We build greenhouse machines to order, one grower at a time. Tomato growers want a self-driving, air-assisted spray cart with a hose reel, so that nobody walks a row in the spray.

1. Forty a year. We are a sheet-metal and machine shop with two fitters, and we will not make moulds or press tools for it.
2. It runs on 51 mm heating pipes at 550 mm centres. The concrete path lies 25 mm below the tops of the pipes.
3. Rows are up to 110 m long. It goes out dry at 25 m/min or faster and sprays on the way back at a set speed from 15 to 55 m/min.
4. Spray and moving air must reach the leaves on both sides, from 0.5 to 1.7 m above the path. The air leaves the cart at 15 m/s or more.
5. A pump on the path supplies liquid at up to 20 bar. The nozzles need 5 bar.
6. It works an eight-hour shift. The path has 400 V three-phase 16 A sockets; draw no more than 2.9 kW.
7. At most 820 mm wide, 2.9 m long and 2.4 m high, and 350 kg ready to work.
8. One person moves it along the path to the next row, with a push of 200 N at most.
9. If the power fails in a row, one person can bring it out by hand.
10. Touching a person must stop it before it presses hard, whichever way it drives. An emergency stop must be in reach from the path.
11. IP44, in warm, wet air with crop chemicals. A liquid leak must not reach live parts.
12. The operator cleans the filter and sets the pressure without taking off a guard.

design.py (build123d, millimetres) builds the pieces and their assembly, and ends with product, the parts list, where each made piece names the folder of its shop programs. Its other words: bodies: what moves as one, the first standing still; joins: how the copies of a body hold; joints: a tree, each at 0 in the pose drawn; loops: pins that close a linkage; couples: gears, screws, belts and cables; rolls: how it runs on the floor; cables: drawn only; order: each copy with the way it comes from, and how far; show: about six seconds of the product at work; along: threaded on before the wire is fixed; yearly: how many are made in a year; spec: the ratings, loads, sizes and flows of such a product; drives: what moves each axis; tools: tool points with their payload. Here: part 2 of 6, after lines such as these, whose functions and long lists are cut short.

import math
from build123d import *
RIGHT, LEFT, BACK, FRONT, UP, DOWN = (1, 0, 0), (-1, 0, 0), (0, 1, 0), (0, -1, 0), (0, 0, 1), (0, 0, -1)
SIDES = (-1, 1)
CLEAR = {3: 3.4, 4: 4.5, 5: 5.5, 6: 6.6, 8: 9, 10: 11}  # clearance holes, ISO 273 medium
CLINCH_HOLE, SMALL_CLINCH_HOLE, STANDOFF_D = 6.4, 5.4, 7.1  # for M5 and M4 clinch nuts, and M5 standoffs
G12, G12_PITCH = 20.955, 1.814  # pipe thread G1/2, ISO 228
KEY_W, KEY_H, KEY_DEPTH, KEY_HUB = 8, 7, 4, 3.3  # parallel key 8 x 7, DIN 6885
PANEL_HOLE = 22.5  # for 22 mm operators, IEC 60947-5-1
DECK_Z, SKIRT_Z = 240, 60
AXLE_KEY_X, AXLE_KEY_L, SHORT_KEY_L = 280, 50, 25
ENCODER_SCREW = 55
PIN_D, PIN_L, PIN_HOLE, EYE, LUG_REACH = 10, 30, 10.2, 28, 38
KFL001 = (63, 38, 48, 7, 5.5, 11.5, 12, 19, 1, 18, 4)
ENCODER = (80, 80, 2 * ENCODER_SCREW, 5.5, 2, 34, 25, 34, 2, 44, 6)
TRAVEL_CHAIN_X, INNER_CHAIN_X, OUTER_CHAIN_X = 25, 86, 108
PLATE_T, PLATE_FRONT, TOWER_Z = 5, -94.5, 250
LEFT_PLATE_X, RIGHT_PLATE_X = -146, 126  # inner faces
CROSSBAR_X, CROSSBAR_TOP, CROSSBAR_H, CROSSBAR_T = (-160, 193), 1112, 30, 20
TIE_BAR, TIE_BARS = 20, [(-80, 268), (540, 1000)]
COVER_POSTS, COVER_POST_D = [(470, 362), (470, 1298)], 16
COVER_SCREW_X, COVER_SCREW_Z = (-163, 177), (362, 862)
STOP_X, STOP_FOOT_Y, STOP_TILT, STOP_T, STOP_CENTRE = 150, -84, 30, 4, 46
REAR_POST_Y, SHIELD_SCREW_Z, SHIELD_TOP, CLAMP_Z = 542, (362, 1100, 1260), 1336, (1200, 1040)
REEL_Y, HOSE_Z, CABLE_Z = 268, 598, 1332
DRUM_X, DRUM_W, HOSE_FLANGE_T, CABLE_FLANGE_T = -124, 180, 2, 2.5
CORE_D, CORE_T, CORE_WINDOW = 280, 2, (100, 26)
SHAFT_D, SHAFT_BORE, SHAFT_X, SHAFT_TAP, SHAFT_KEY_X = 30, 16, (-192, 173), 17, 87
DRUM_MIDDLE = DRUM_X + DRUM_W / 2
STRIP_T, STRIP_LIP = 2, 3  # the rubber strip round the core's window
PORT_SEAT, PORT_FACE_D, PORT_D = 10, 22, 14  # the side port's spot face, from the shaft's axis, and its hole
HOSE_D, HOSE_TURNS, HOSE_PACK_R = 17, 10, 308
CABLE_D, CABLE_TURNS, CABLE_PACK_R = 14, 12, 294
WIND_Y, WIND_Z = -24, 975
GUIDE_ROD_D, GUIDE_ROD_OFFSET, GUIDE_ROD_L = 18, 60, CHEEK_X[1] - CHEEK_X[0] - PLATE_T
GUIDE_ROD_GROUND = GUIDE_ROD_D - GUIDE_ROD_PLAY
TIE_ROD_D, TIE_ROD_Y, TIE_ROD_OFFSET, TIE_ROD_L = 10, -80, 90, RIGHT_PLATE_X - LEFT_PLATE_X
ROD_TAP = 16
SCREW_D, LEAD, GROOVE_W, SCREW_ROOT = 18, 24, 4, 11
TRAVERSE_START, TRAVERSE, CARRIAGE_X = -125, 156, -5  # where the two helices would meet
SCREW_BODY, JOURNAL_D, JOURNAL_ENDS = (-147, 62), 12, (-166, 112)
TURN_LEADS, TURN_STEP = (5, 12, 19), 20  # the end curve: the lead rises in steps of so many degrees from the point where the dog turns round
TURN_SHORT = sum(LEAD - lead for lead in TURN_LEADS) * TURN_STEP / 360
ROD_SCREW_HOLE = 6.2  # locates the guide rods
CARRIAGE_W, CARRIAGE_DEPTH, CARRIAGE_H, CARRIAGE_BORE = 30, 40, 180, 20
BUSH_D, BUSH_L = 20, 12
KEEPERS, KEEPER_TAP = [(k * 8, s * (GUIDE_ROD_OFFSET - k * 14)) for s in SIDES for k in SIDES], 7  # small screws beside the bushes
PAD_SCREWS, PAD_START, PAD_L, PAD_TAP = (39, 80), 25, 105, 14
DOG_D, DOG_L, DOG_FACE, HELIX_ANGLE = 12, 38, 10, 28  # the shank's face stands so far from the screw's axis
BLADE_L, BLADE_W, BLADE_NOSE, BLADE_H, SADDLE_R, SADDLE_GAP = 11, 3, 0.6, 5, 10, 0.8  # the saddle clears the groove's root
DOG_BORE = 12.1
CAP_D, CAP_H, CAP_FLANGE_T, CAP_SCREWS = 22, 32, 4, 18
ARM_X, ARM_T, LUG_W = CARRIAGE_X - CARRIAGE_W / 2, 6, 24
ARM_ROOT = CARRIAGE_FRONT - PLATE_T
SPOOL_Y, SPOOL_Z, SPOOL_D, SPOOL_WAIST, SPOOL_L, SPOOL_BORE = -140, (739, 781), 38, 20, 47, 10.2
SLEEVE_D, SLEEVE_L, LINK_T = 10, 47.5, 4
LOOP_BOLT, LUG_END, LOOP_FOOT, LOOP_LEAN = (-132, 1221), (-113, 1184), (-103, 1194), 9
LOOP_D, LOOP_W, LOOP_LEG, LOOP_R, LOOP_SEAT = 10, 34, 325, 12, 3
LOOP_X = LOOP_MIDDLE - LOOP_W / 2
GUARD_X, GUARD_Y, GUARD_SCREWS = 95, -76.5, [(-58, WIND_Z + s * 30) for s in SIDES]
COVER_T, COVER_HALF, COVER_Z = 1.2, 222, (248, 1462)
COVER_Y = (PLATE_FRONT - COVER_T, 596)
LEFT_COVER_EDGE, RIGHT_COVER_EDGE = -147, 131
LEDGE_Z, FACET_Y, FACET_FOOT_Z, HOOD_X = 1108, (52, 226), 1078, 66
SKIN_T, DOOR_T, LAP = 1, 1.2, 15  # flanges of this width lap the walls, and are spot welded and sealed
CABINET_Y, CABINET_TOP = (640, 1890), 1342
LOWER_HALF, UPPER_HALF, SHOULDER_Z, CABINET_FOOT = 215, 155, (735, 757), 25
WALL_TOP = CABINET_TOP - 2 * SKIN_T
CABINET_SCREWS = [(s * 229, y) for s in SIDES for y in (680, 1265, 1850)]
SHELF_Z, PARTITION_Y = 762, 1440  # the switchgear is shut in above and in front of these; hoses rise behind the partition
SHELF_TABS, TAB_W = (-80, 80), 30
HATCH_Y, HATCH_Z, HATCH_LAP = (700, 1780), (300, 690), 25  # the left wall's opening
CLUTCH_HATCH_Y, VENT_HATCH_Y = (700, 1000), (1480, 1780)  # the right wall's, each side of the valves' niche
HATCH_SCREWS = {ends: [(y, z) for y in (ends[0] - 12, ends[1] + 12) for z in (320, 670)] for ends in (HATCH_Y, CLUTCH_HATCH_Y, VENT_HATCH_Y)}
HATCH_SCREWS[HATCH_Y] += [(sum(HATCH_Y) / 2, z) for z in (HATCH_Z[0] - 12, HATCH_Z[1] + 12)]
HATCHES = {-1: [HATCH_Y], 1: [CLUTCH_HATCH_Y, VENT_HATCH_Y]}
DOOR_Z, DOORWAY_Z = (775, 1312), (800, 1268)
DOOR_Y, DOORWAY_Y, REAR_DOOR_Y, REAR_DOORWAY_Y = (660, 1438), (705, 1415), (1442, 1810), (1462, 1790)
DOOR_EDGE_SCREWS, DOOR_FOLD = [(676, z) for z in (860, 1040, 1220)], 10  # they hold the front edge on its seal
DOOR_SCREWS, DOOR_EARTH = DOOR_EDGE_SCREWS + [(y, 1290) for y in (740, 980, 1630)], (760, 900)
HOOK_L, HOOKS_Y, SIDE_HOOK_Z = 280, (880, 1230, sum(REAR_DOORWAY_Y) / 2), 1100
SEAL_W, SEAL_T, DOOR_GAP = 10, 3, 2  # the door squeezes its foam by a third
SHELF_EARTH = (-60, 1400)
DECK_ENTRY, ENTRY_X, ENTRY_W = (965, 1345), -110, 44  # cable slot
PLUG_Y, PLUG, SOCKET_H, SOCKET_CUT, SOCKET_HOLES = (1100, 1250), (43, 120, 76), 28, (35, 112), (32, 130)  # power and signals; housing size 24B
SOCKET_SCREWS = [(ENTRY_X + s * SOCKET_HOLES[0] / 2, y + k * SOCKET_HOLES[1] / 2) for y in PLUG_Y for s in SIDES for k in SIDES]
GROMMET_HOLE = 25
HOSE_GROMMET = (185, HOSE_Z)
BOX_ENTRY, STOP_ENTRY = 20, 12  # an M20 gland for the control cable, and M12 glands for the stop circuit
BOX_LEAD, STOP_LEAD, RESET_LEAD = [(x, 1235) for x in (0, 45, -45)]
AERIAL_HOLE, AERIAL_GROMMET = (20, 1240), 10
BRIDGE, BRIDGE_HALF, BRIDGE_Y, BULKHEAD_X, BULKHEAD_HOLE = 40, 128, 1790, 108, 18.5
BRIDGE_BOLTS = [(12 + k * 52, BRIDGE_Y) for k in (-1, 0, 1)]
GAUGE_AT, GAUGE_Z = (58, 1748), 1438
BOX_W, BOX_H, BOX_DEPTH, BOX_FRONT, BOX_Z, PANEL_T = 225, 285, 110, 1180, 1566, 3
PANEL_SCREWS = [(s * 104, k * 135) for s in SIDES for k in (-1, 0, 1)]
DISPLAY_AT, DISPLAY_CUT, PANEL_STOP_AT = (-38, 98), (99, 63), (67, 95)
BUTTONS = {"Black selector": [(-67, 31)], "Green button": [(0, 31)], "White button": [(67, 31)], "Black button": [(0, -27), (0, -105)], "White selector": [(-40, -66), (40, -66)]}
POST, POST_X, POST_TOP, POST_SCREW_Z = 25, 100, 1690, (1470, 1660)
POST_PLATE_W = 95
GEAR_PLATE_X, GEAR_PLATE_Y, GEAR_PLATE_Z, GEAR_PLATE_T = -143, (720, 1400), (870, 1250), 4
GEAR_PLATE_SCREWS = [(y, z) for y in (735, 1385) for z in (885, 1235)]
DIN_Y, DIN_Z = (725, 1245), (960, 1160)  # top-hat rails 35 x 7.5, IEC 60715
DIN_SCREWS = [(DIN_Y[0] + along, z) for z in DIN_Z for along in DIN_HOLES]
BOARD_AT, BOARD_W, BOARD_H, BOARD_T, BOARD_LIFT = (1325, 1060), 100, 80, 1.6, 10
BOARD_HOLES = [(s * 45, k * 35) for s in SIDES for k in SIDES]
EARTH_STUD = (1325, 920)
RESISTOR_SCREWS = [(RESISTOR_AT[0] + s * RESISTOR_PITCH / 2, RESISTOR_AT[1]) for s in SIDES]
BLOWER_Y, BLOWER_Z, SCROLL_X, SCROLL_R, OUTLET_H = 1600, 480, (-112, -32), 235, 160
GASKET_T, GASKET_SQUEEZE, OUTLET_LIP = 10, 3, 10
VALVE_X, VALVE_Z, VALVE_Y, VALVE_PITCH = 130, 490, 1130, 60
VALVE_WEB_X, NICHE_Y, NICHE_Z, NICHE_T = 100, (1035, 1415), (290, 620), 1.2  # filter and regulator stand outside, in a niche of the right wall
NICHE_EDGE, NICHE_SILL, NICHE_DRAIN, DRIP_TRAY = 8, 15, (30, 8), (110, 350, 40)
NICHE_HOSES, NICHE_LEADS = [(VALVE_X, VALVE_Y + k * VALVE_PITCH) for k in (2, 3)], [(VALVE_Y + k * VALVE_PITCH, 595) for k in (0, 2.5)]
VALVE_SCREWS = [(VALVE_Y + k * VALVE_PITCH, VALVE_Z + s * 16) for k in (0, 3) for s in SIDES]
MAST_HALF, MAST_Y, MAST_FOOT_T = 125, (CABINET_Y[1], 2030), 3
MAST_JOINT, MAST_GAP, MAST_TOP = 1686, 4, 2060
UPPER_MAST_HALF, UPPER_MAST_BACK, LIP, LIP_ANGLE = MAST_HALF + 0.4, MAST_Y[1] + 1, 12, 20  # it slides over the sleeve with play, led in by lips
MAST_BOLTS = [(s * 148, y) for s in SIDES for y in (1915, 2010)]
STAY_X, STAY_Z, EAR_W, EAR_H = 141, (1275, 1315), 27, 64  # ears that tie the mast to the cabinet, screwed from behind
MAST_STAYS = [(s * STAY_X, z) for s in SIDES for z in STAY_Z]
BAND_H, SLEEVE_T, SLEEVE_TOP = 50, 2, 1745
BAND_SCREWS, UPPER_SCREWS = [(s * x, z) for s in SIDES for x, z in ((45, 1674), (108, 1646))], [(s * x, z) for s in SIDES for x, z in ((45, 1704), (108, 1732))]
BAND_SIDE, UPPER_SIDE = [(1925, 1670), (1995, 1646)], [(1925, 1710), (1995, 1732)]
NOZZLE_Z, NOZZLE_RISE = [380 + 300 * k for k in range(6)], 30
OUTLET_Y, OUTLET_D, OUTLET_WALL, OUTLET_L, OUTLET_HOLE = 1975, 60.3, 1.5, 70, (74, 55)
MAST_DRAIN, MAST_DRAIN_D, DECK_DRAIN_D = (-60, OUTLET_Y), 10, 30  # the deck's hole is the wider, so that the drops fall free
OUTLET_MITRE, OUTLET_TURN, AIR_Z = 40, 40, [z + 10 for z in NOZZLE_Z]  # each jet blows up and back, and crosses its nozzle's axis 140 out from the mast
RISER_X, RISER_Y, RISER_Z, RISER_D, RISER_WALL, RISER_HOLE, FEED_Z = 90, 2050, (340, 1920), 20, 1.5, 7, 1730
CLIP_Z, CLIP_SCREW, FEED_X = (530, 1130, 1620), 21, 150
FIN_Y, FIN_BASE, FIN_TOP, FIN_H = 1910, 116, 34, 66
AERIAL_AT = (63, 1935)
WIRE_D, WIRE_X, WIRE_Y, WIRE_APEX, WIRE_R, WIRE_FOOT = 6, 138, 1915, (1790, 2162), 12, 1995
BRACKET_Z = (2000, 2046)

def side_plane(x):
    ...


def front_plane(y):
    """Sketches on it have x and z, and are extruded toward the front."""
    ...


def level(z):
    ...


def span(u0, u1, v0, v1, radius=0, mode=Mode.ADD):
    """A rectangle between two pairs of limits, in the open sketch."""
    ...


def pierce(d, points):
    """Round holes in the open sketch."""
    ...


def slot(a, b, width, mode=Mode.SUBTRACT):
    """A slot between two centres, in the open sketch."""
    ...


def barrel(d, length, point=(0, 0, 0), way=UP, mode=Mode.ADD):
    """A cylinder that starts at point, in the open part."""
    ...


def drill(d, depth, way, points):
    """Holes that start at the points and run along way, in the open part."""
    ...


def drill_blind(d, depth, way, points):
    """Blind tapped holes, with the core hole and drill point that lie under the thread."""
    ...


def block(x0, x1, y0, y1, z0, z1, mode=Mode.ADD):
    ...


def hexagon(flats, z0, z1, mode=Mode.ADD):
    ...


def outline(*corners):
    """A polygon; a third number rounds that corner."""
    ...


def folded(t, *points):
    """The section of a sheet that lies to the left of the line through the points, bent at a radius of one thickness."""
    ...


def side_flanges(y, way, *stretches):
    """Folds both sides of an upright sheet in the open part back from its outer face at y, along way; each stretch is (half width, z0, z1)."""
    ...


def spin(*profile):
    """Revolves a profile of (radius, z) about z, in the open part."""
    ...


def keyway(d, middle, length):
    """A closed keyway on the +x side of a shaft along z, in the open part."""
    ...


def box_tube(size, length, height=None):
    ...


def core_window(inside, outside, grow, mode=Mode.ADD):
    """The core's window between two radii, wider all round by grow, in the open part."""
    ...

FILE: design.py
def make_core_strip():  # a rubber channel round the window's edge
    outside, inside = CORE_D / 2, CORE_D / 2 - CORE_T
    with BuildPart() as strip:
        core_window(outside, outside + STRIP_T, STRIP_LIP)
        core_window(inside, outside, 0)
        core_window(inside - STRIP_T, inside, STRIP_LIP / 4)
        core_window(inside - 5, outside + 5, -STRIP_T, Mode.SUBTRACT)
    return strip.part


SHAFT_CORE, SHAFT_CORE_DEPTH = 19.2, 22


def make_reel_shaft():  # G1/2 at both ends, ISO 228, and a seat for the side port's socket
    with BuildPart() as shaft:
        barrel(SHAFT_D, SHAFT_X[1] - SHAFT_X[0], (0, 0, SHAFT_X[0]))
        chamfer(shaft.edges().filter_by(GeomType.CIRCLE), 1)
        drill(SHAFT_BORE, SHAFT_X[1] - SHAFT_X[0], UP, [(0, 0, SHAFT_X[0])])
        for end, way in zip(SHAFT_X, (UP, DOWN)):
            drill(G12, SHAFT_TAP, way, [(0, 0, end)])
            drill(SHAFT_CORE, SHAFT_CORE_DEPTH, way, [(0, 0, end)])
        drill(PORT_D, SHAFT_D / 2, LEFT, [(SHAFT_D / 2, 0, DRUM_MIDDLE)])
        drill(PORT_FACE_D, SHAFT_D / 2 - PORT_SEAT, LEFT, [(SHAFT_D / 2, 0, DRUM_MIDDLE)])
        keyway(SHAFT_D, SHAFT_KEY_X, AXLE_KEY_L)
    return shaft.part


def wound_line(d, turns, radius):
    with BuildPart() as pack:
        with BuildSketch(Plane.XZ):
            add(outline((CORE_D / 2, 0.1, d / 2), (radius, 0.1), (radius, DRUM_W - 0.1), (CORE_D / 2, DRUM_W - 0.1, d / 2)))
            with Locations(*[(radius, (k + 0.5) * DRUM_W / turns) for k in range(turns)]):
                Circle(d / 2)
            with Locations((CORE_D / 2, DRUM_W / 2)):  # the first turns ride over the core's strip
                Rectangle(2 * STRIP_T + 0.2, CORE_WINDOW[1] + 2 * STRIP_LIP + 1, mode=Mode.SUBTRACT)
        revolve(axis=Axis.Z)
    return pack.part


def make_wound_hose():
    return wound_line(HOSE_D, HOSE_TURNS, HOSE_PACK_R)


def make_wound_cable():
    return wound_line(CABLE_D, CABLE_TURNS, CABLE_PACK_R)


# ---------------------------------------------------------------- level wind

def make_cheek():
    front, tie = PLATE_FRONT + 2 - WIND_Y, TIE_ROD_Y - WIND_Y
    with BuildPart() as cheek:
        with BuildSketch():
            add(outline((front, -108, 8), (12, -90, 25), (56, 0, 30), (12, 90, 25), (front, 108, 8)))
            pierce(SCREW_D + 3, [(0, 0)])
            pierce(6, [(0, s * KFL001[2] / 2) for s in SIDES] + [(tie, 0)])
            pierce(ROD_SCREW_HOLE, [(0, s * GUIDE_ROD_OFFSET) for s in SIDES])
            pierce(TIE_ROD_D + 0.2, [(tie, s * TIE_ROD_OFFSET) for s in SIDES])
        extrude(amount=PLATE_T)
    return cheek.part


def tapped_rod(d, length):
    with BuildPart() as rod:
        barrel(d, length)
        chamfer(rod.edges().filter_by(GeomType.CIRCLE), 0.5)
        drill_blind(6, ROD_TAP, UP, [(0, 0, 0)])
        drill_blind(6, ROD_TAP, DOWN, [(0, 0, length)])
    return rod.part


def make_guide_rod():
    return tapped_rod(GUIDE_ROD_GROUND, GUIDE_ROD_L)


def make_tie_rod():
    return tapped_rod(TIE_ROD_D, TIE_ROD_L)


def groove_stretches():
    """One groove from end to end, as (lead, degrees): out of one end curve, along the helix, and into the other."""
    curve = [(lead, TURN_STEP) for lead in TURN_LEADS]
    rest = (LEAD, 180 - len(curve) * TURN_STEP)
    return [*curve, rest, *[(LEAD, 180)] * (round(2 * TRAVERSE / LEAD) - 2), rest, *curve[::-1]]


def make_diamond_screw():
    """A right-hand and a left-hand groove, end-milled to one root, which run into each other without a step at both ends of the traverse."""
    with BuildPart() as screw:
        with Locations(Rot(0, 0, 97)):
            barrel(SCREW_D, SCREW_BODY[1] - SCREW_BODY[0], (0, 0, SCREW_BODY[0]))
        for hand in SIDES:
            z, turn = TRAVERSE_START + TURN_SHORT, 0
            for lead, angle in groove_stretches():
                with BuildPart(mode=Mode.PRIVATE) as stretch:
                    with BuildLine() as path:
                        Helix(lead, lead * angle / 360, SCREW_D / 2, lefthand=hand < 0)
                    with BuildSketch(Plane.XZ):
                        span(SCREW_ROOT / 2 - 1 + hand / 2, SCREW_D / 2 + 1, -GROOVE_W / 2, GROOVE_W / 2)
                    sweep(path=path.line, is_frenet=True)
                add(stretch.part.moved(Location((0, 0, z), (0, 0, hand * turn))), mode=Mode.SUBTRACT)
                z, turn = z + lead * angle / 360, turn + angle
        with Locations(Rot(0, 0, 97)):
            barrel(SCREW_ROOT, SCREW_BODY[1] - SCREW_BODY[0], (0, 0, SCREW_BODY[0]))
            for end, journal_end, way in zip(SCREW_BODY, JOURNAL_ENDS, (DOWN, UP)):
                barrel(JOURNAL_D, abs(journal_end - end), (0, 0, end), way)
        chamfer(screw.edges().group_by(Axis.Z)[0] + screw.edges().group_by(Axis.Z)[-1], 0.5)
    return screw.part


def make_carriage():
    front = -CARRIAGE_DEPTH / 2
    with BuildPart() as carriage:
        with BuildSketch(side_plane(-CARRIAGE_W / 2)):
            Rectangle(CARRIAGE_DEPTH, CARRIAGE_H)
            pierce(CARRIAGE_BORE, [(0, 0)])
            pierce(BUSH_D, [(0, s * GUIDE_ROD_OFFSET) for s in SIDES])
        extrude(amount=CARRIAGE_W)
        drill(DOG_BORE, -front, BACK, [(0, front, 0)])
        drill_blind(6, PAD_TAP, BACK, [(0, front, s * z) for s in SIDES for z in PAD_SCREWS])
        drill_blind(4, PAD_TAP, BACK, [(0, front, s * CAP_SCREWS) for s in SIDES])
        drill_blind(3, KEEPER_TAP, LEFT, [(CARRIAGE_W / 2, y, z) for y, z in KEEPERS])
    return carriage.part


SADDLE_Z = DOG_L + DOG_FACE - SCREW_ROOT / 2 - SADDLE_GAP + SADDLE_R


def make_dog():  # its boat-shaped blade straddles the root, bridges the crossings, and swivels in the end curves
    end, nose = BLADE_L / 2, BLADE_NOSE / 2
    with BuildPart() as dog:
        barrel(DOG_D, DOG_L)
        chamfer(dog.edges().group_by(Axis.Z)[0], 0.5)
        with BuildSketch(level(DOG_L)):
            with BuildLine():
                ThreePointArc((-end, nose), (0, BLADE_W / 2), (end, nose))
                Line((end, nose), (end, -nose))
                ThreePointArc((end, -nose), (0, -BLADE_W / 2), (-end, -nose))
                Line((-end, -nose), (-end, nose))
            make_face()
        extrude(amount=BLADE_H)
        drill(2 * SADDLE_R, DOG_D, BACK, [(0, -DOG_D / 2, SADDLE_Z)])
    return dog.part


CAP_DEPTH = DOG_FACE + DOG_L - CARRIAGE_DEPTH / 2 + 0.1
CAP_EAR_R, CAP_BOSS_R = 5, 13


def make_dog_cap():
    with BuildPart() as cap:
        with BuildSketch():
            Circle(CAP_BOSS_R)
            with Locations((-CAP_SCREWS, 0), (CAP_SCREWS, 0)):
                Circle(CAP_EAR_R)
            lean = math.asin((CAP_BOSS_R - CAP_EAR_R) / CAP_SCREWS)
            a, b = (CAP_BOSS_R * math.sin(lean), CAP_BOSS_R * math.cos(lean)), (CAP_SCREWS + CAP_EAR_R * math.sin(lean), CAP_EAR_R * math.cos(lean))
            Polygon(b, a, (-a[0], a[1]), (-b[0], b[1]), (-b[0], -b[1]), (-a[0], -a[1]), (a[0], -a[1]), (b[0], -b[1]), align=None)
            pierce(CLEAR[4], [(s * CAP_SCREWS, 0) for s in SIDES])
        extrude(amount=CAP_FLANGE_T)
        barrel(CAP_D, CAP_H)
        chamfer(cap.edges().group_by(Axis.Z)[-1], 1)
        drill(DOG_BORE, CAP_DEPTH, UP, [(0, 0, 0)])
    return cap.part


def make_arm_pad():
    with BuildPart() as pad:
        with BuildSketch():
            span(-CARRIAGE_W / 2, CARRIAGE_W / 2, PAD_START, PAD_START + PAD_L, 2)
            pierce(CLEAR[6], [(0, z) for z in PAD_SCREWS])
        extrude(amount=PLATE_T)
    return pad.part


def make_upper_arm():
    (y, z), end = LOOP_BOLT, WIND_Z + PAD_START + PAD_L - 2
    with BuildPart() as arm:
        with BuildSketch(Plane.YZ):
            add(outline((ARM_ROOT, end - 32), (ARM_ROOT, end), (y + 51, z - 58, 60), (y + 7, z + 17, 11), (y - 17, z + 7, 11), (y + 26, z - 66, 60), (ARM_ROOT - 16, end - 26, 15)))
            pierce(CLEAR[8], [LOOP_BOLT])
        extrude(amount=ARM_T)
    return arm.part


def make_lower_arm():
    end, y, (low, high) = WIND_Z - PAD_START - PAD_L + 2, SPOOL_Y, SPOOL_Z
    with BuildPart() as arm:
        with BuildSketch(Plane.YZ):
            add(outline((ARM_ROOT, end), (ARM_ROOT, end + 28), (y + 22, high + 54, 40), (y - 12, high + 4, 40), (y - 12, low - 12, 8), (y + 12, low - 12, 8), (y + 12, high - 4, 20), (y + 40, high + 37, 20)))
            pierce(CLEAR[6], [(y, z) for z in SPOOL_Z])
        extrude(amount=ARM_T)
    return arm.part


def make_loop_lug():
    with BuildPart() as lug:
        with BuildSketch(Plane.YZ):
            slot(LOOP_BOLT, LUG_END, LUG_W, Mode.ADD)
            leg = Vector(LOOP_FOOT) + Vector(0, 20).rotate(Axis.Z, LOOP_LEAN)
            slot(LOOP_FOOT, (leg.X, leg.Y), LOOP_D + 0.2)  # a seat for the bar and the left leg
            pierce(CLEAR[8], [LOOP_BOLT])
        extrude(amount=ARM_T)
    return lug.part


LOOP_BAR_X, LOOP_BAR_L = LOOP_X - LOOP_D / 2, LOOP_W + LOOP_D


def make_loop_bar():
    with BuildPart() as bar:
        barrel(LOOP_D, LOOP_BAR_L)
        split(bisect_by=front_plane(LOOP_SEAT), keep=Keep.TOP)  # a flat for the loop's legs
    return bar.part


def make_cable_loop():
    with BuildPart() as loop:
        with BuildLine(Plane.XZ) as path:
            FilletPolyline((0, 0), (0, LOOP_LEG + LOOP_R), (LOOP_W, LOOP_LEG + LOOP_R), (LOOP_W, 0), radius=LOOP_R)
        with BuildSketch():
            Circle(LOOP_D / 2)
        sweep(path=path.line)
    return loop.part


SPOOL_LAND = 7


def make_hose_roller():
    with BuildPart() as roller:
        with BuildSketch(Plane.XZ):
            with BuildLine():
                Polyline((SPOOL_D / 2, SPOOL_LAND), (SPOOL_D / 2, 0), (SPOOL_BORE / 2, 0), (SPOOL_BORE / 2, SPOOL_L), (SPOOL_D / 2, SPOOL_L), (SPOOL_D / 2, SPOOL_L - SPOOL_LAND))
                ThreePointArc((SPOOL_D / 2, SPOOL_L - SPOOL_LAND), (SPOOL_WAIST / 2, SPOOL_L / 2), (SPOOL_D / 2, SPOOL_LAND))
            make_face()
        revolve(axis=Axis.Z)
    return roller.part


def make_roller_sleeve():
    with BuildPart() as sleeve:
        barrel(SLEEVE_D, SLEEVE_L)
        chamfer(sleeve.edges().group_by(Axis.Z)[-1], 0.3)
        drill(CLEAR[6], SLEEVE_L, UP, [(0, 0, 0)])
    return sleeve.part


def make_roller_link():
    with BuildPart() as link:
        with BuildSketch(Plane.YZ):
            slot(*[(SPOOL_Y, z) for z in SPOOL_Z], 20, Mode.ADD)
            pierce(CLEAR[6], [(SPOOL_Y, z) for z in SPOOL_Z])
        extrude(amount=LINK_T)
    return link.part


def make_chain_guard():
    t, wall = COVER_T, RIGHT_PLATE_X
    with BuildPart() as guard:
        with BuildSketch(side_plane(GUARD_X)):
            add(folded(t, (GUARD_Y + 14, WIND_Z + 78), (GUARD_Y, WIND_Z + 54), (GUARD_Y, WIND_Z - 54), (GUARD_Y + 14, WIND_Z - 78)))
        extrude(amount=wall - 3 * t - GUARD_X)
        with BuildSketch(level(WIND_Z - 45)):
            add(folded(t, (wall - 3 * t, GUARD_Y), (wall, GUARD_Y), (wall, GUARD_Y + 30)))
        extrude(amount=90)
        drill(CLINCH_HOLE, t, LEFT, [(wall, y, z) for y, z in GUARD_SCREWS])
    return guard.part


def make_chain_shield():  # shuts the chains off from the gap between cover and cabinet
    front, back, (bar_y, bar_z) = REAR_POST_Y - 12, CABINET_Y[0] - 3, TIE_BARS[1]
    with BuildPart() as shield:
        with BuildSketch(front_plane(back)):
            add(folded(SKIN_T, (RIGHT_PLATE_X, TOWER_Z), (RIGHT_PLATE_X, SHIELD_TOP), (HOOD_X, SHIELD_TOP)))
        extrude(amount=back - front)
        with BuildSketch(side_plane(RIGHT_PLATE_X)):
            span(front - 10, bar_y + 16, bar_z - 16, bar_z + 16, 3)
            with Locations(*[(REAR_POST_Y, z) for z in SHIELD_SCREW_Z]):
                Circle(CLINCH_HOLE / 2)
        extrude(amount=-SKIN_T, mode=Mode.SUBTRACT)
    return shield.part


# ---------------------------------------------------------------- covers

def make_left_cover():
    (front, back), (low, top), edge = COVER_Y, COVER_Z, LEFT_COVER_EDGE
    with BuildPart() as cover:
        with BuildSketch(level(low)):
            add(folded(COVER_T, (-COVER_HALF, back), (-COVER_HALF, front), (edge, front)))
        extrude(amount=top - low)
        with BuildSketch(front_plane(front + COVER_T)):
            Polygon((edge - 50, top), (edge, top - 47), (edge, top), align=None)
            span(edge - 24, edge, CROSSBAR_TOP - CROSSBAR_H - 8, CROSSBAR_TOP + 4)
        extrude(amount=COVER_T, mode=Mode.SUBTRACT)
        drill(CLEAR[6], COVER_T, BACK, [(COVER_SCREW_X[0], front, z) for z in COVER_SCREW_Z])
        drill(CLEAR[6], COVER_T, RIGHT, [(-COVER_HALF, y, z) for y, z in COVER_POSTS])
    return cover.part


def make_right_cover():
    (front, back), (low, top), edge = COVER_Y, COVER_Z, RIGHT_COVER_EDGE
    with BuildPart() as cover:
        with BuildSketch(level(low)):
            add(folded(COVER_T, (edge, front), (COVER_HALF, front), (COVER_HALF, back), (edge - 2, back)))
        extrude(amount=top - low)
        with BuildSketch(front_plane(back)):  # the return shuts the chain bay, and is notched for the hose
            span(0, COVER_HALF, SHIELD_TOP + 1, top)
            slot((0, HOSE_Z), HOSE_GROMMET, 32, Mode.ADD)
        extrude(amount=3 * COVER_T, mode=Mode.SUBTRACT)
        with BuildSketch(side_plane(edge)):
            Polygon((front, LEDGE_Z), (FACET_Y[0], LEDGE_Z), (FACET_Y[1], top), (front, top), align=None)
        extrude(amount=COVER_HALF - edge, mode=Mode.SUBTRACT)
        with BuildSketch(front_plane(front + COVER_T)):
            Polygon((edge, FACET_FOOT_Z - 18), (edge + 14, FACET_FOOT_Z), (COVER_HALF - 12, FACET_FOOT_Z), (COVER_HALF - 12, LEDGE_Z), (edge, LEDGE_Z), align=None)
            Polygon((edge, low), (edge + 37, low), (edge, low + 56), align=None)
        extrude(amount=COVER_T, mode=Mode.SUBTRACT)
        drill(CLEAR[6], COVER_T, BACK, [(COVER_SCREW_X[1], front, z) for z in COVER_SCREW_Z])
        drill(CLEAR[6], COVER_T, LEFT, [(COVER_HALF, y, z) for y, z in COVER_POSTS])
    return cover.part


def make_hood():
    top = COVER_Z[1]
    foot = FACET_Y[0] - (LEDGE_Z - FACET_FOOT_Z) * (FACET_Y[1] - FACET_Y[0]) / (top - LEDGE_Z)
    with BuildPart() as hood:
        with BuildSketch(side_plane(HOOD_X)):
            add(folded(COVER_T, (COVER_Y[1], SHIELD_TOP + 3), (COVER_Y[1], top), (FACET_Y[1], top), (foot, FACET_FOOT_Z)))
        extrude(amount=COVER_HALF - COVER_T - HOOD_X)
    return hood.part


# ---------------------------------------------------------------- cabinet

WALL_LINE = [(LOWER_HALF, SHOULDER_Z[0]), (UPPER_HALF, SHOULDER_Z[1])]


def cabinet_side(s):
    """The wall on side s, with its foot, its shoulder and the openings for its screens."""
    line = [(LOWER_HALF + CABINET_FOOT, DECK_Z + SKIN_T), (LOWER_HALF, DECK_Z + SKIN_T), *WALL_LINE, (UPPER_HALF, WALL_TOP)]
    with BuildPart() as wall:
        with BuildSketch(front_plane(CABINET_Y[1] - SKIN_T)):
            add(folded(SKIN_T, *[(s * x, z) for x, z in line][::s]))
        extrude(amount=CABINET_Y[1] - CABINET_Y[0] - 2 * SKIN_T)
        with BuildSketch(side_plane(s * LOWER_HALF)):
            for ends in HATCHES[s]:
                span(*ends, *HATCH_Z, 15)
                with Locations(*HATCH_SCREWS[ends]):
                    Circle(CLINCH_HOLE / 2)
        extrude(amount=-s * SKIN_T, mode=Mode.SUBTRACT)
        drill(CLEAR[5], SKIN_T, UP, [(x, y, DECK_Z) for x, y in CABINET_SCREWS if x * s > 0])
    return wall.part


def make_left_wall():
    with BuildPart() as wall:
        add(cabinet_side(-1))
        drill(STANDOFF_D, SKIN_T, RIGHT, [(-UPPER_HALF, y, z) for y, z in GEAR_PLATE_SCREWS])
    return wall.part


def make_right_wall():
    with BuildPart() as wall:
        add(cabinet_side(1))
        with BuildSketch(side_plane(UPPER_HALF)):
            span(*DOORWAY_Y, *DOORWAY_Z, 10)
            span(*REAR_DOORWAY_Y, *DOORWAY_Z, 10)
            with Locations(*DOOR_SCREWS):
                Circle(CLINCH_HOLE / 2)
        extrude(amount=-SKIN_T, mode=Mode.SUBTRACT)
        with BuildSketch(side_plane(LOWER_HALF)):  # the niche's mouth; its sill keeps the drip tray in, and is slotted for wash water
            span(NICHE_Y[0] + NICHE_EDGE, NICHE_Y[1] - NICHE_EDGE, NICHE_Z[0] + NICHE_SILL, NICHE_Z[1] - NICHE_EDGE, 5)
            with Locations(*[(y - s * NICHE_DRAIN[0], NICHE_Z[0] + 2) for y, s in zip(NICHE_Y, SIDES)]):
                SlotOverall(*NICHE_DRAIN)
        extrude(amount=-SKIN_T, mode=Mode.SUBTRACT)
    return wall.part


def cabinet_section():
    half = [(LOWER_HALF, DECK_Z), *WALL_LINE, (UPPER_HALF, WALL_TOP + SKIN_T, 2 * SKIN_T)]
    return outline(*half, *[(-x, *rest) for x, *rest in half[::-1]])


INNER_HALF = UPPER_HALF - SKIN_T
END_FLANGES = (LOWER_HALF - SKIN_T, DECK_Z + 6, SHOULDER_Z[0] - 4), (INNER_HALF, SHELF_Z + 2, WALL_TOP - 3)


def tab_slots():
    """Slots that take the shelf's tabs, in the open sketch."""
    with Locations(*[(x, SHELF_Z + SKIN_T / 2) for x in SHELF_TABS]):
        Rectangle(TAB_W + 0.4, SKIN_T + 0.4, mode=Mode.SUBTRACT)


def make_front_wall():
    with BuildPart() as wall:
        with BuildSketch(Plane.XZ):
            add(cabinet_section())
            span(INNER_CHAIN_X - 18, OUTER_CHAIN_X + 18, 0, 700, 10, Mode.SUBTRACT)  # it is lowered over the chains
            pierce(GROMMET_HOLE, [HOSE_GROMMET])
            tab_slots()
        extrude(amount=SKIN_T)
        side_flanges(-SKIN_T, 1, *END_FLANGES)
    return wall.part


OUTLET_Z = (BLOWER_Z + SCROLL_R - OUTLET_H, BLOWER_Z + SCROLL_R)


def make_rear_wall():
    with BuildPart() as wall:
        with BuildSketch(Plane.XZ):
            add(cabinet_section())
            span(SCROLL_X[0] - OUTLET_LIP - 2, SCROLL_X[1] + OUTLET_LIP + 2, 0, OUTLET_Z[1] + OUTLET_LIP + 3, 2, Mode.SUBTRACT)
            pierce(GROMMET_HOLE, [AERIAL_HOLE])
            pierce(CLINCH_HOLE, MAST_STAYS)
        extrude(amount=SKIN_T)
        side_flanges(0, -1, *END_FLANGES)
    return wall.part


def make_shelf():  # the floor of the switchgear's compartment; every lead from below passes it by two sealed sockets
    t, front = SKIN_T, CABINET_Y[0] + SKIN_T
    start, end = front + LAP + 3, PARTITION_Y - 3
    with BuildPart() as shelf:
        with BuildSketch():
            span(-INNER_HALF, INNER_HALF, front, PARTITION_Y)
            for s, x in zip(SIDES, SHELF_TABS):
                span(x - TAB_W / 2, x + TAB_W / 2, front - 4, PARTITION_Y + 4, 1)
                span(s * (INNER_HALF - 3 * t), s * INNER_HALF, start - t, PARTITION_Y, mode=Mode.SUBTRACT)
            with Locations(*[(ENTRY_X, y) for y in PLUG_Y]):
                RectangleRounded(*SOCKET_CUT, 2, mode=Mode.SUBTRACT)
            pierce(SMALL_CLINCH_HOLE, SOCKET_SCREWS)
            pierce(CLINCH_HOLE, [SHELF_EARTH])
        extrude(amount=t)
        with BuildSketch(front_plane(end)):
            add(folded(t, (INNER_HALF - 3 * t, 0), (INNER_HALF, 0), (INNER_HALF, LAP)))
            mirror(about=Plane.YZ)
        extrude(amount=end - start)
    return shelf.part


def make_partition():  # shuts the switchgear off from the hoses and their joints
    with BuildPart() as wall:
        with BuildSketch(front_plane(SKIN_T)):
            span(-INNER_HALF, INNER_HALF, SHELF_Z - 10, CABINET_TOP - SKIN_T)
            pierce(STOP_ENTRY + 0.2, [AERIAL_HOLE])
            tab_slots()
        extrude(amount=SKIN_T)
        side_flanges(0, 1, END_FLANGES[1])
    return wall.part


def make_cabinet_top():
    half = UPPER_HALF + SKIN_T
    with BuildPart() as top:
        with BuildSketch(front_plane(CABINET_Y[1])):
            add(folded(SKIN_T, (half, -14), (half, 0), (-half, 0), (-half, -14)))
        extrude(amount=CABINET_Y[1] - CABINET_Y[0])
        drill(BULKHEAD_HOLE, SKIN_T, DOWN, [(-BULKHEAD_X, BRIDGE_Y, 0), (BULKHEAD_X, BRIDGE_Y, 0), (*GAUGE_AT, 0)])
        drill(CLEAR[8], SKIN_T, DOWN, [(x, y, 0) for x, y in BRIDGE_BOLTS])
        drill(BOX_ENTRY + 0.2, SKIN_T, DOWN, [(*BOX_LEAD, 0)])
        drill(STOP_ENTRY + 0.2, SKIN_T, DOWN, [(*STOP_LEAD, 0), (*RESET_LEAD, 0)])
    return top.part


def make_post_plate():  # under the top, from wall to wall: takes the bending of the control box's posts
    with BuildPart() as plate:
        with BuildSketch():
            Rectangle(2 * INNER_HALF, POST_PLATE_W)
        extrude(amount=PLATE_T)
    return plate.part


DOOR_X = UPPER_HALF + DOOR_GAP

def door_leaf(front, back, holes):
    x = DOOR_X
    with BuildPart() as door:
        with BuildSketch(front_plane(back)):
            add(folded(DOOR_T, (x + DOOR_FOLD, DOOR_Z[1]), (x, DOOR_Z[1]), (x, DOOR_Z[0]), (x + DOOR_FOLD, DOOR_Z[0])))
        extrude(amount=back - front)
        drill(CLEAR[5], DOOR_T, RIGHT, [(x, y, z) for y, z in holes])
    return door.part


def make_door():  # over the switchgear
    (front, back), (low, top), relief = DOOR_Y, DOOR_Z, 3 * DOOR_T
    with BuildPart() as door:
        add(door_leaf(front + relief, back, [*DOOR_SCREWS[:-1], DOOR_EARTH]))
        with BuildSketch(level(low + relief)):  # the front edge is folded too
            add(folded(DOOR_T, (DOOR_X, front + relief), (DOOR_X, front), (DOOR_X + DOOR_FOLD, front)))
        extrude(amount=top - low - 2 * relief)
    return door.part


def make_rear_door():  # over the hoses
    return door_leaf(*REAR_DOOR_Y, DOOR_SCREWS[-1:])


def make_door_hook():  # reaches behind the doorway's edge
    with BuildPart() as hook:
        with BuildSketch(front_plane(HOOK_L / 2)):
            add(folded(DOOR_T, (INNER_HALF, -10), (INNER_HALF, 1), (DOOR_X, 16), (DOOR_X, 40)))
        extrude(amount=HOOK_L)
    return hook.part


def hatch_cover(ends, vents_y=None):
    """The sheet over an opening in the lower cabinet; its slots let air in to the blower."""
    with BuildPart() as cover:
        with BuildSketch(Plane.YZ):
            span(ends[0] - HATCH_LAP, ends[1] + HATCH_LAP, HATCH_Z[0] - HATCH_LAP, HATCH_Z[1] + HATCH_LAP, 10)
            pierce(CLEAR[5], HATCH_SCREWS[ends])
            if vents_y:
                with Locations((vents_y, sum(HATCH_Z) / 2)):
                    with GridLocations(150, 18, 2, 19):
                        SlotOverall(138, 8, mode=Mode.SUBTRACT)
        extrude(amount=SKIN_T)
    return cover.part


def make_screen():  # behind it lie the cabinet's plugs, the distributors and the motor bolts
    return hatch_cover(HATCH_Y, BLOWER_Y)


def make_motor_screen():
    return hatch_cover(VENT_HATCH_Y, sum(VENT_HATCH_Y) / 2)


def make_clutch_cover():  # the fixed guard over the reels' clutches and chains
    return hatch_cover(CLUTCH_HATCH_Y)


def make_hose_bridge():
    with BuildPart() as bridge:
        add(box_tube(BRIDGE, 2 * BRIDGE_HALF))
        drill(BULKHEAD_HOLE, BRIDGE, BACK, [(0, -BRIDGE / 2, BRIDGE_HALF + s * BULKHEAD_X) for s in SIDES])
        drill(CLEAR[8], BRIDGE, BACK, [(0, -BRIDGE / 2, BRIDGE_HALF + x) for x, _ in BRIDGE_BOLTS])
    return bridge.part


def make_box_post():
    with BuildPart() as post:
        add(box_tube(POST, POST_TOP - CABINET_TOP))
        drill(CLEAR[5], POST, BACK, [(0, -POST / 2, z - CABINET_TOP) for z in POST_SCREW_Z])
    return post.part


def make_control_panel():
    with BuildPart() as panel:
        with BuildSketch():
            RectangleRounded(BOX_W, BOX_H, 6)
            with Locations(DISPLAY_AT):
                RectangleRounded(*DISPLAY_CUT, 1.5, mode=Mode.SUBTRACT)
            pierce(PANEL_HOLE, [PANEL_STOP_AT, *sum(BUTTONS.values(), [])])
            pierce(CLEAR[4], PANEL_SCREWS)
        extrude(amount=PANEL_T)
    return panel.part


BOARD_SCREWS = [(BOARD_AT[0] + u, BOARD_AT[1] + v) for u, v in BOARD_HOLES]


def make_gear_plate():  # carries the switchgear
    with BuildPart() as plate:
        with BuildSketch(Plane.YZ):
            span(*GEAR_PLATE_Y, *GEAR_PLATE_Z, 5)
            span(DIN_Y[0] + 35, DIN_Y[1] - 15, DIN_Z[0] + 40, DIN_Z[1] - 40, 15, Mode.SUBTRACT)  # lightening
            pierce(CLEAR[5], GEAR_PLATE_SCREWS)
            pierce(4, DIN_SCREWS + RESISTOR_SCREWS)
            pierce(3, BOARD_SCREWS)
            pierce(5, [EARTH_STUD])
        extrude(amount=GEAR_PLATE_T)
    return plate.part


def make_driver_board():  # switches the two valves and the brake
    with BuildPart() as board:
        with BuildSketch():
            Rectangle(BOARD_W, BOARD_H)
            pierce(3.2, BOARD_HOLES)
        extrude(amount=BOARD_T)
    return board.part


NICHE_MOUTH = LOWER_HALF - SKIN_T


def make_valve_bracket():  # floor, back and roof of the niche; its flanges are spot welded to the wall
    (low, top), x = NICHE_Z, NICHE_MOUTH
    with BuildPart() as bracket:
        with BuildSketch(front_plane(NICHE_Y[1])):
            add(folded(NICHE_T, (x, low - LAP), (x, low), (VALVE_WEB_X, low), (VALVE_WEB_X, top), (x, top), (x, top + LAP)))
        extrude(amount=NICHE_Y[1] - NICHE_Y[0])
        drill(CLEAR[6], NICHE_T, LEFT, [(VALVE_WEB_X, y, z) for y, z in VALVE_SCREWS])
        drill(GROMMET_HOLE, NICHE_T, LEFT, [(VALVE_WEB_X, y, z) for y, z in NICHE_LEADS])
        drill(GROMMET_HOLE, NICHE_T, UP, [(*p, top) for p in NICHE_HOSES])
    return bracket.part


def make_niche_end():  # shuts the niche off from the clutches and the blower
    with BuildPart() as end:
        with BuildSketch(Plane.XZ):
            span(VALVE_WEB_X - 3, NICHE_MOUTH, NICHE_Z[0] - 3, NICHE_Z[1] + 3)
            pierce(GROMMET_HOLE, [(VALVE_X, VALVE_Z)])
        extrude(amount=NICHE_T)
    return end.part


def make_blower_gasket():
    with BuildPart() as gasket:
        with BuildSketch(Plane.XZ):
            span(SCROLL_X[0] - OUTLET_LIP, SCROLL_X[1] + OUTLET_LIP, OUTLET_Z[0] - OUTLET_LIP, OUTLET_Z[1] + OUTLET_LIP, 3)
            span(*SCROLL_X, *OUTLET_Z, 2, Mode.SUBTRACT)
        extrude(amount=GASKET_T)
    return gasket.part


# ---------------------------------------------------------------- mast

MAST_Z = DECK_Z + MAST_FOOT_T


def channel(t, half, front, back, z0, z1, d, screws, side_screws):
    """A U of sheet round the mast's front, with holes in its face and in both legs."""
    with BuildPart() as shell:
        with BuildSketch(level(z0)):
            add(folded(t, (-half, back), (-half, front), (half, front), (half, back)))
        extrude(amount=z1 - z0)
        drill(d, t, BACK, [(x, front, z) for x, z in screws])
        drill(d, 2 * half, RIGHT, [(-half, y, z) for y, z in side_screws])
    return shell.part


def air_outlets(heights):
    """Openings for the air outlets in both legs of the open part."""
    with BuildSketch(Plane.YZ) as openings:
        with Locations(*[(OUTLET_Y, z) for z in heights]):
            SlotOverall(*OUTLET_HOLE, rotation=90 - OUTLET_TURN)
    extrude(openings.sketch, UPPER_MAST_HALF, both=True, mode=Mode.SUBTRACT)


def make_lower_mast():
    with BuildPart() as shell:
        add(channel(SKIN_T, MAST_HALF, MAST_Y[0], MAST_Y[1] - SKIN_T, MAST_Z, MAST_JOINT, CLEAR[4], BAND_SCREWS, BAND_SIDE))
        air_outlets(AIR_Z[:-1])
        with BuildSketch(front_plane(MAST_Y[0] + SKIN_T)):  # air inlet
            span(*SCROLL_X, *OUTLET_Z, 2)
            with Locations(AERIAL_HOLE):
                Circle(AERIAL_GROMMET / 2)
        extrude(amount=SKIN_T, mode=Mode.SUBTRACT)
    return shell.part


def make_upper_mast():
    with BuildPart() as shell:
        add(channel(SKIN_T, UPPER_MAST_HALF, MAST_Y[0], UPPER_MAST_BACK - SKIN_T, MAST_JOINT + MAST_GAP, MAST_TOP - SKIN_T, CLEAR[5], UPPER_SCREWS, UPPER_SIDE))
        air_outlets(AIR_Z[-1:])
    return shell.part


def mast_back(half, z0, z1, flanged):  # its flanges stop short of the sleeve
    with BuildPart() as back:
        with BuildSketch(Plane.XZ):
            span(-half, half, z0, z1)
        extrude(amount=SKIN_T)
        side_flanges(0, -1, (half - SKIN_T, *flanged))
    return back.part


def make_lower_back():
    with BuildPart() as back:
        add(mast_back(MAST_HALF, MAST_Z, MAST_JOINT, (MAST_Z + 5, MAST_JOINT - BAND_H - 3)))
        drill(CLINCH_HOLE, SKIN_T, FRONT, [(s * (RISER_X - CLIP_SCREW), 0, z) for s in SIDES for z in CLIP_Z])
    return back.part


def make_upper_back():
    return mast_back(UPPER_MAST_HALF, MAST_JOINT + MAST_GAP, MAST_TOP - SKIN_T, (SLEEVE_TOP + LIP + 8, MAST_TOP - 6))


def make_mast_band():
    return channel(SKIN_T, MAST_HALF + SKIN_T, MAST_Y[0] - SKIN_T, MAST_Y[1] - SKIN_T, MAST_JOINT - BAND_H, MAST_JOINT, CLEAR[4], BAND_SCREWS, BAND_SIDE)


def make_sleeve_half():  # two of them line the joint
    half, front, back = MAST_HALF - SKIN_T - 0.1, MAST_Y[0] + SKIN_T, sum(MAST_Y) / 2 - 0.1
    root, lean = SLEEVE_TOP + 3, Vector(0, LIP).rotate(Axis.Z, -LIP_ANGLE)
    legs = [(min(y, sum(MAST_Y) - y), z) for y, z in BAND_SIDE + UPPER_SIDE]
    with BuildPart() as sleeve:
        add(channel(SLEEVE_T, half, front, back, MAST_JOINT - BAND_H, SLEEVE_TOP, SMALL_CLINCH_HOLE, BAND_SCREWS + UPPER_SCREWS, legs))
        with BuildSketch(side_plane(20 - half)):
            add(folded(SLEEVE_T, (front + lean.X, root + lean.Y), (front, root), (front, SLEEVE_TOP)))
        extrude(amount=2 * (half - 20))
        with BuildSketch(front_plane(back - 5)):
            add(folded(SLEEVE_T, (half, SLEEVE_TOP), (half, root), (half - lean.X, root + lean.Y)))
            mirror(about=Plane.YZ)
        extrude(amount=back - front - 25)
    return sleeve.part


def make_mast_ear():
    with BuildPart() as ear:
        with BuildSketch(level(-EAR_H / 2)):
            add(folded(SLEEVE_T, (0, EAR_W), (0, 0), (EAR_W, 0)))
        extrude(amount=EAR_H)
        drill(CLEAR[5], SLEEVE_T, BACK, [(STAY_X - MAST_HALF, 0, z - sum(STAY_Z) / 2) for z in STAY_Z])
    return ear.part


def make_mast_foot():
    with BuildPart() as foot:
        with BuildSketch():
            span(-165, 165, MAST_Y[0], MAST_Y[1] + 8, 5)
            pierce(CLEAR[8], MAST_BOLTS)
            pierce(MAST_DRAIN_D, [MAST_DRAIN])
        extrude(amount=MAST_FOOT_T)
    return foot.part


def make_mast_lid():
    with BuildPart() as lid:
        with BuildSketch():
            span(-UPPER_MAST_HALF, UPPER_MAST_HALF, MAST_Y[0], UPPER_MAST_BACK, 2)
            pierce(12.2, [AERIAL_AT])
        extrude(amount=SKIN_T)
    return lid.part


def make_mast_fin():
    with BuildPart() as fin:
        with BuildSketch(Plane.XZ):
            add(outline((-FIN_BASE / 2, 0), (FIN_BASE / 2, 0), (FIN_TOP / 2, FIN_H, 5), (-FIN_TOP / 2, FIN_H, 5)))
        extrude(amount=MAST_FOOT_T)
    return fin.part


def make_air_outlet():  # its mitred end lies flat on the wall, which sets its angle
    with BuildPart() as tube:
        barrel(OUTLET_D, 2 * OUTLET_L)
        drill(OUTLET_D - 2 * OUTLET_WALL, 2 * OUTLET_L, UP, [(0, 0, 0)])
        split(bisect_by=Plane(Location((0, 0, OUTLET_L), (0, OUTLET_MITRE, 0))), keep=Keep.BOTTOM)
    return tube.part


def make_wire_bracket():
    reach = WIRE_X - UPPER_MAST_HALF
    with BuildPart() as bracket:
        with BuildSketch(front_plane(15)):
            add(folded(SLEEVE_T, (reach + 8, BRACKET_Z[1]), (0, BRACKET_Z[1]), (0, BRACKET_Z[0]), (reach + 8, BRACKET_Z[0])))
        extrude(amount=30)
        drill(WIRE_D + 0.4, BRACKET_Z[1] - BRACKET_Z[0], UP, [(reach, 0, BRACKET_Z[0])])
    return bracket.part


WIRE_PATH = [(-WIRE_X, WIRE_Y, WIRE_FOOT), (-WIRE_X, WIRE_Y, MAST_TOP), (0, *WIRE_APEX), (WIRE_X, WIRE_Y, MAST_TOP), (WIRE_X, WIRE_Y, WIRE_FOOT)]


def make_guard_wire():  # parts the crop strings
    with BuildPart() as wire:
        with BuildLine() as path:
            ends = [Vector(WIRE_PATH[0])]
            for before, middle, after in bends(WIRE_PATH, WIRE_R):
                Line(ends[-1], before)
                ThreePointArc(before, middle, after)
                ends.append(after)
            Line(ends[-1], WIRE_PATH[-1])
        with BuildSketch(Plane(WIRE_PATH[0])):
            Circle(WIRE_D / 2)
        sweep(path=path.line)
    return wire.part


def bends(corners, radius):
    """Start, middle and end of the arc that rounds each corner of a line in space."""
    points, arcs = [Vector(c) for c in corners], []
    for a, b, c in zip(points, points[1:], points[2:]):
        into, out = (b - a).normalized(), (c - b).normalized()
        half = math.radians(into.get_angle(out)) / 2
        arcs.append((b - into * radius * math.tan(half), b + (out - into).normalized() * radius * (1 / math.cos(half) - 1), b + out * radius * math.tan(half)))
    return arcs


def make_riser():
    with BuildPart() as riser:
        barrel(RISER_D, RISER_Z[1] - RISER_Z[0])
        drill(RISER_D - 2 * RISER_WALL, RISER_Z[1] - RISER_Z[0], UP, [(0, 0, 0)])
        drill(RISER_HOLE, RISER_D, RIGHT, [(0, 0, z - RISER_Z[0]) for z in (*NOZZLE_Z, FEED_Z)])
    return riser.part


def make_riser_cap():
    with BuildPart() as cap:
        barrel(RISER_D - 1, SLEEVE_T)
    return cap.part


# ---------------------------------------------------------------- fasteners

HEX_KEY = {3: 2.5, 4: 3, 5: 4, 6: 5, 8: 6}
FLATS = {5: 8, 6: 10, 8: 13, 10: 15, 14: 21}
FLANGE_D = {6: 14, 8: 18, 10: 22, 14: 30}
STUD_L, CUP_FLOOR, TERMINAL_T, PENNY_T, SEAL_WASHER_T, WASHER_T = 35, 3, 0.8, 1.5, 1, 1.6
GRUB_L = {4: 4, 6: 6}


def shank(d, length):
    return (0, -length), (0.4 * d, -length), (d / 2, 0.1 * d - length), (d / 2, 0)


def cap_screw(d, length):  # ISO 4762
    across = {3: 5.5, 4: 7, 5: 8.5, 6: 10, 8: 13}[d]
    with BuildPart() as screw:
        spin(*shank(d, length), (across / 2, 0), (across / 2, 0.9 * d), (across / 2 - 0.1 * d, d), (0, d))
        hexagon(HEX_KEY[d], 0.45 * d, d, Mode.SUBTRACT)
    return screw.part


def button_screw(d, length):  # ISO 7380
    with BuildPart() as screw:
        spin(*shank(d, length), (0.95 * d, 0), (0.95 * d, 0.08 * d), (0.74 * d, 0.36 * d, 0.6 * d), (0.4 * d, 0.55 * d), (0, 0.55 * d))
        hexagon(0.6 * d, 0.2 * d, d, Mode.SUBTRACT)
    return screw.part


def flange_bolt(d, length):  # DIN 6921
    with BuildPart() as bolt:
        spin(*shank(d, length), (FLANGE_D[d] / 2, 0), (FLANGE_D[d] / 2, 0.15 * d), (FLATS[d] / 2 - 0.5, 0.3 * d), (0, 0.3 * d))
        hexagon(FLATS[d], 0.1 * d, d)
    return bolt.part


def flange_nut(d):  # DIN 6923
    with BuildPart() as nut:
        spin((0, 0), (FLANGE_D[d] / 2, 0), (FLANGE_D[d] / 2, 0.15 * d), (FLATS[d] / 2 - 0.5, 0.3 * d), (0, 0.3 * d))
        hexagon(FLATS[d], 0.1 * d, d)
        drill(d, d, UP, [(0, 0, 0)])
    return nut.part


def plain_nut(d, flats, height):
    with BuildPart() as nut:
        hexagon(flats, 0, height)
        drill(d, height, UP, [(0, 0, 0)])
    return nut.part


def lock_nut(d):  # ISO 7040
    body, height = {5: (4.7, 6.2), 6: (5.2, 7), 8: (6.8, 9.2)}[d]
    with BuildPart() as nut:
        hexagon(FLATS[d], 0, body)
        spin((0, body), (0.47 * FLATS[d], body), (0.4 * FLATS[d], height), (0, height))
        drill(d, height, UP, [(0, 0, 0)])
    return nut.part


def set_screw(d, length, key=True):  # ISO 4026; without its socket a stud
    with BuildPart() as screw:
        spin(*shank(d, length), (0, 0))
        if key:
            hexagon(d / 2, -0.4 * d, 0, Mode.SUBTRACT)
    return screw.part


def ring(outside, bore, height):
    with BuildPart() as part:
        barrel(outside, height)
        drill(bore, height, UP, [(0, 0, 0)])
    return part.part


def clinch_nut(d):
    hole, across = {4: (SMALL_CLINCH_HOLE, 7.9), 5: (CLINCH_HOLE, 8.7)}[d]
    with BuildPart() as nut:
        spin((d / 2, -0.9), (hole / 2, -0.9), (hole / 2, 0), (across / 2, 0), (across / 2, 2), (d / 2, 2))
    return nut.part


def make_door_cup():  # spins freely round its screw's head, so that only a key opens the door
    with BuildPart() as cup:
        spin((CLEAR[5] / 2, 0), (11, 0), (11, 11.5, 1), (6, 11.5), (6, CUP_FLOOR), (CLEAR[5] / 2, CUP_FLOOR))
    return cup.part


def make_shoulder_screw():  # ISO 7379
    with BuildPart() as screw:
        spin(*shank(8, PIN_L + 13)[:3], (4, -PIN_L), (PIN_D / 2, -PIN_L), (PIN_D / 2, 0), (8, 0), (8, 7, 0.5), (0, 7))
        hexagon(5, 3, 7, Mode.SUBTRACT)
    return screw.part


def make_board_standoff():
    with BuildPart() as standoff:
        hexagon(5.5, 0, BOARD_LIFT)
        barrel(3, 6, way=DOWN)
        drill(3, 7, DOWN, [(0, 0, BOARD_LIFT)])
    return standoff.part


def ring_terminal(d):
    with BuildPart() as terminal:
        barrel(11, TERMINAL_T)
        block(0, 12, -2, 2, 0, TERMINAL_T)
        barrel(6, 12, (10, 0, 3), RIGHT)
        block(10, 12, -2, 2, 0, 2)
        drill(d + 0.4, TERMINAL_T, UP, [(0, 0, 0)])
    return terminal.part


def parallel_key(length):  # DIN 6885 A
    with BuildPart() as key:
        with BuildSketch(Plane.YZ):
            SlotOverall(length, KEY_W, rotation=90)
        extrude(amount=KEY_H)
    return key.part


def grommet(hole, bore, lip, panel=SKIN_T):
    with BuildPart() as part:
        spin((bore / 2, 2), (bore / 2, -panel - 3), (hole / 2 - 0.5, -panel - 3), (hole / 2 + lip / 4, -panel), (hole / 2, -panel), (hole / 2, 0), (hole / 2 + lip, 0), (hole / 2 + lip, 2))
    return part.part


def edge_strip(length, width, panel):
    """A rubber channel round the edge of a cable slot that lies along x."""
    with BuildPart() as strip:
        for grow, z0, z1 in ((6, 0, 2), (0, -panel, 0), (1.5, -panel - 2, -panel)):
            with BuildSketch(level(z0)):
                SlotCenterToCenter(length, width + grow)
                SlotCenterToCenter(length, width - 4, mode=Mode.SUBTRACT)
            extrude(amount=z1 - z0)
    return strip.part


def make_cable_clamp():
    reach = STOP_X - RIGHT_PLATE_X - PLATE_T
    with BuildPart() as clamp:
        barrel(5, PLATE_T, way=DOWN)
        hexagon(8, 0, reach - 7)
        barrel(19, 10, (-5, 0, reach), RIGHT)
        drill(13.2, 10, RIGHT, [(-5, 0, reach)])
    return clamp.part


def door_seal(front, back):
    with BuildPart() as seal:
        with BuildSketch(Plane.YZ):
            span(front - 6 - SEAL_W, back + 6 + SEAL_W, DOORWAY_Z[0] - 6 - SEAL_W, DOORWAY_Z[1] + 4 + SEAL_W)
            span(front - 6, back + 6, DOORWAY_Z[0] - 6, DOORWAY_Z[1] + 4, mode=Mode.SUBTRACT)
        extrude(amount=SEAL_T)
    return seal.part


def make_post_cap():
    with BuildPart() as cap:
        with BuildSketch():
            RectangleRounded(POST, POST, 3)
        extrude(amount=3)
        with BuildSketch():
            RectangleRounded(POST - 3.92, POST - 3.92, 1)
        extrude(amount=-11)
    return cap.part


# ---------------------------------------------------------------- bearings, chains and motors

def grub_z(unit):
    return unit[9] - unit[10] * 5 / 6


def bearing_housing(unit):
    length, width, bolts, hole, flange, height, _, inner = unit[:8]
    with BuildPart() as housing:
        with BuildSketch():
            add(outline((0, -0.62 * width, 0.45 * width), (0.72 * length, 0, (length - bolts) / 2), (0, 0.62 * width, 0.45 * width), (-0.72 * length, 0, (length - bolts) / 2)))
            Circle(width / 2)
            span(-length / 2, length / 2, -width / 2, width / 2, mode=Mode.INTERSECT)
            pierce(hole, [(s * bolts / 2, 0) for s in SIDES])
        extrude(amount=flange)
        spin((0, flange), (width / 2 - 2, flange), (0.43 * width, height, 1), (0.36 * width, height), (0.36 * width, height - 2), (0, height - 2))
        drill(inner + 0.1, height, UP, [(0, 0, 0)])
    return housing.part


def inner_ring(unit):
    bore, outside, near, far, grub = unit[6:]
    with BuildPart() as part:
        barrel(outside, far - near, (0, 0, near))
        chamfer(part.edges().filter_by(GeomType.CIRCLE), 0.5)
        drill(bore, far, UP, [(0, 0, 0)])
        drill(grub, outside, RIGHT, [(0, 0, grub_z(unit))])
    return part.part


def make_encoder():
    d, _, _, hole, tab, height, _, inner = ENCODER[:8]
    with BuildPart() as encoder:
        barrel(d, height - tab, (0, 0, tab))
        with BuildSketch():
            slot((inner / 2 + 10, 0), (ENCODER_SCREW, 0), 16, Mode.ADD)
            slot((ENCODER_SCREW - 2, 0), (ENCODER_SCREW + 2, 0), hole)
        extrude(amount=tab)
        barrel(12, d / 2 + 10, (0, 0, 22), BACK)
        drill(inner + 0.1, height, UP, [(0, 0, 0)])
    return encoder.part


def pitch_radius(chain, teeth):
    return chain[0] / 2 / math.sin(math.pi / teeth)
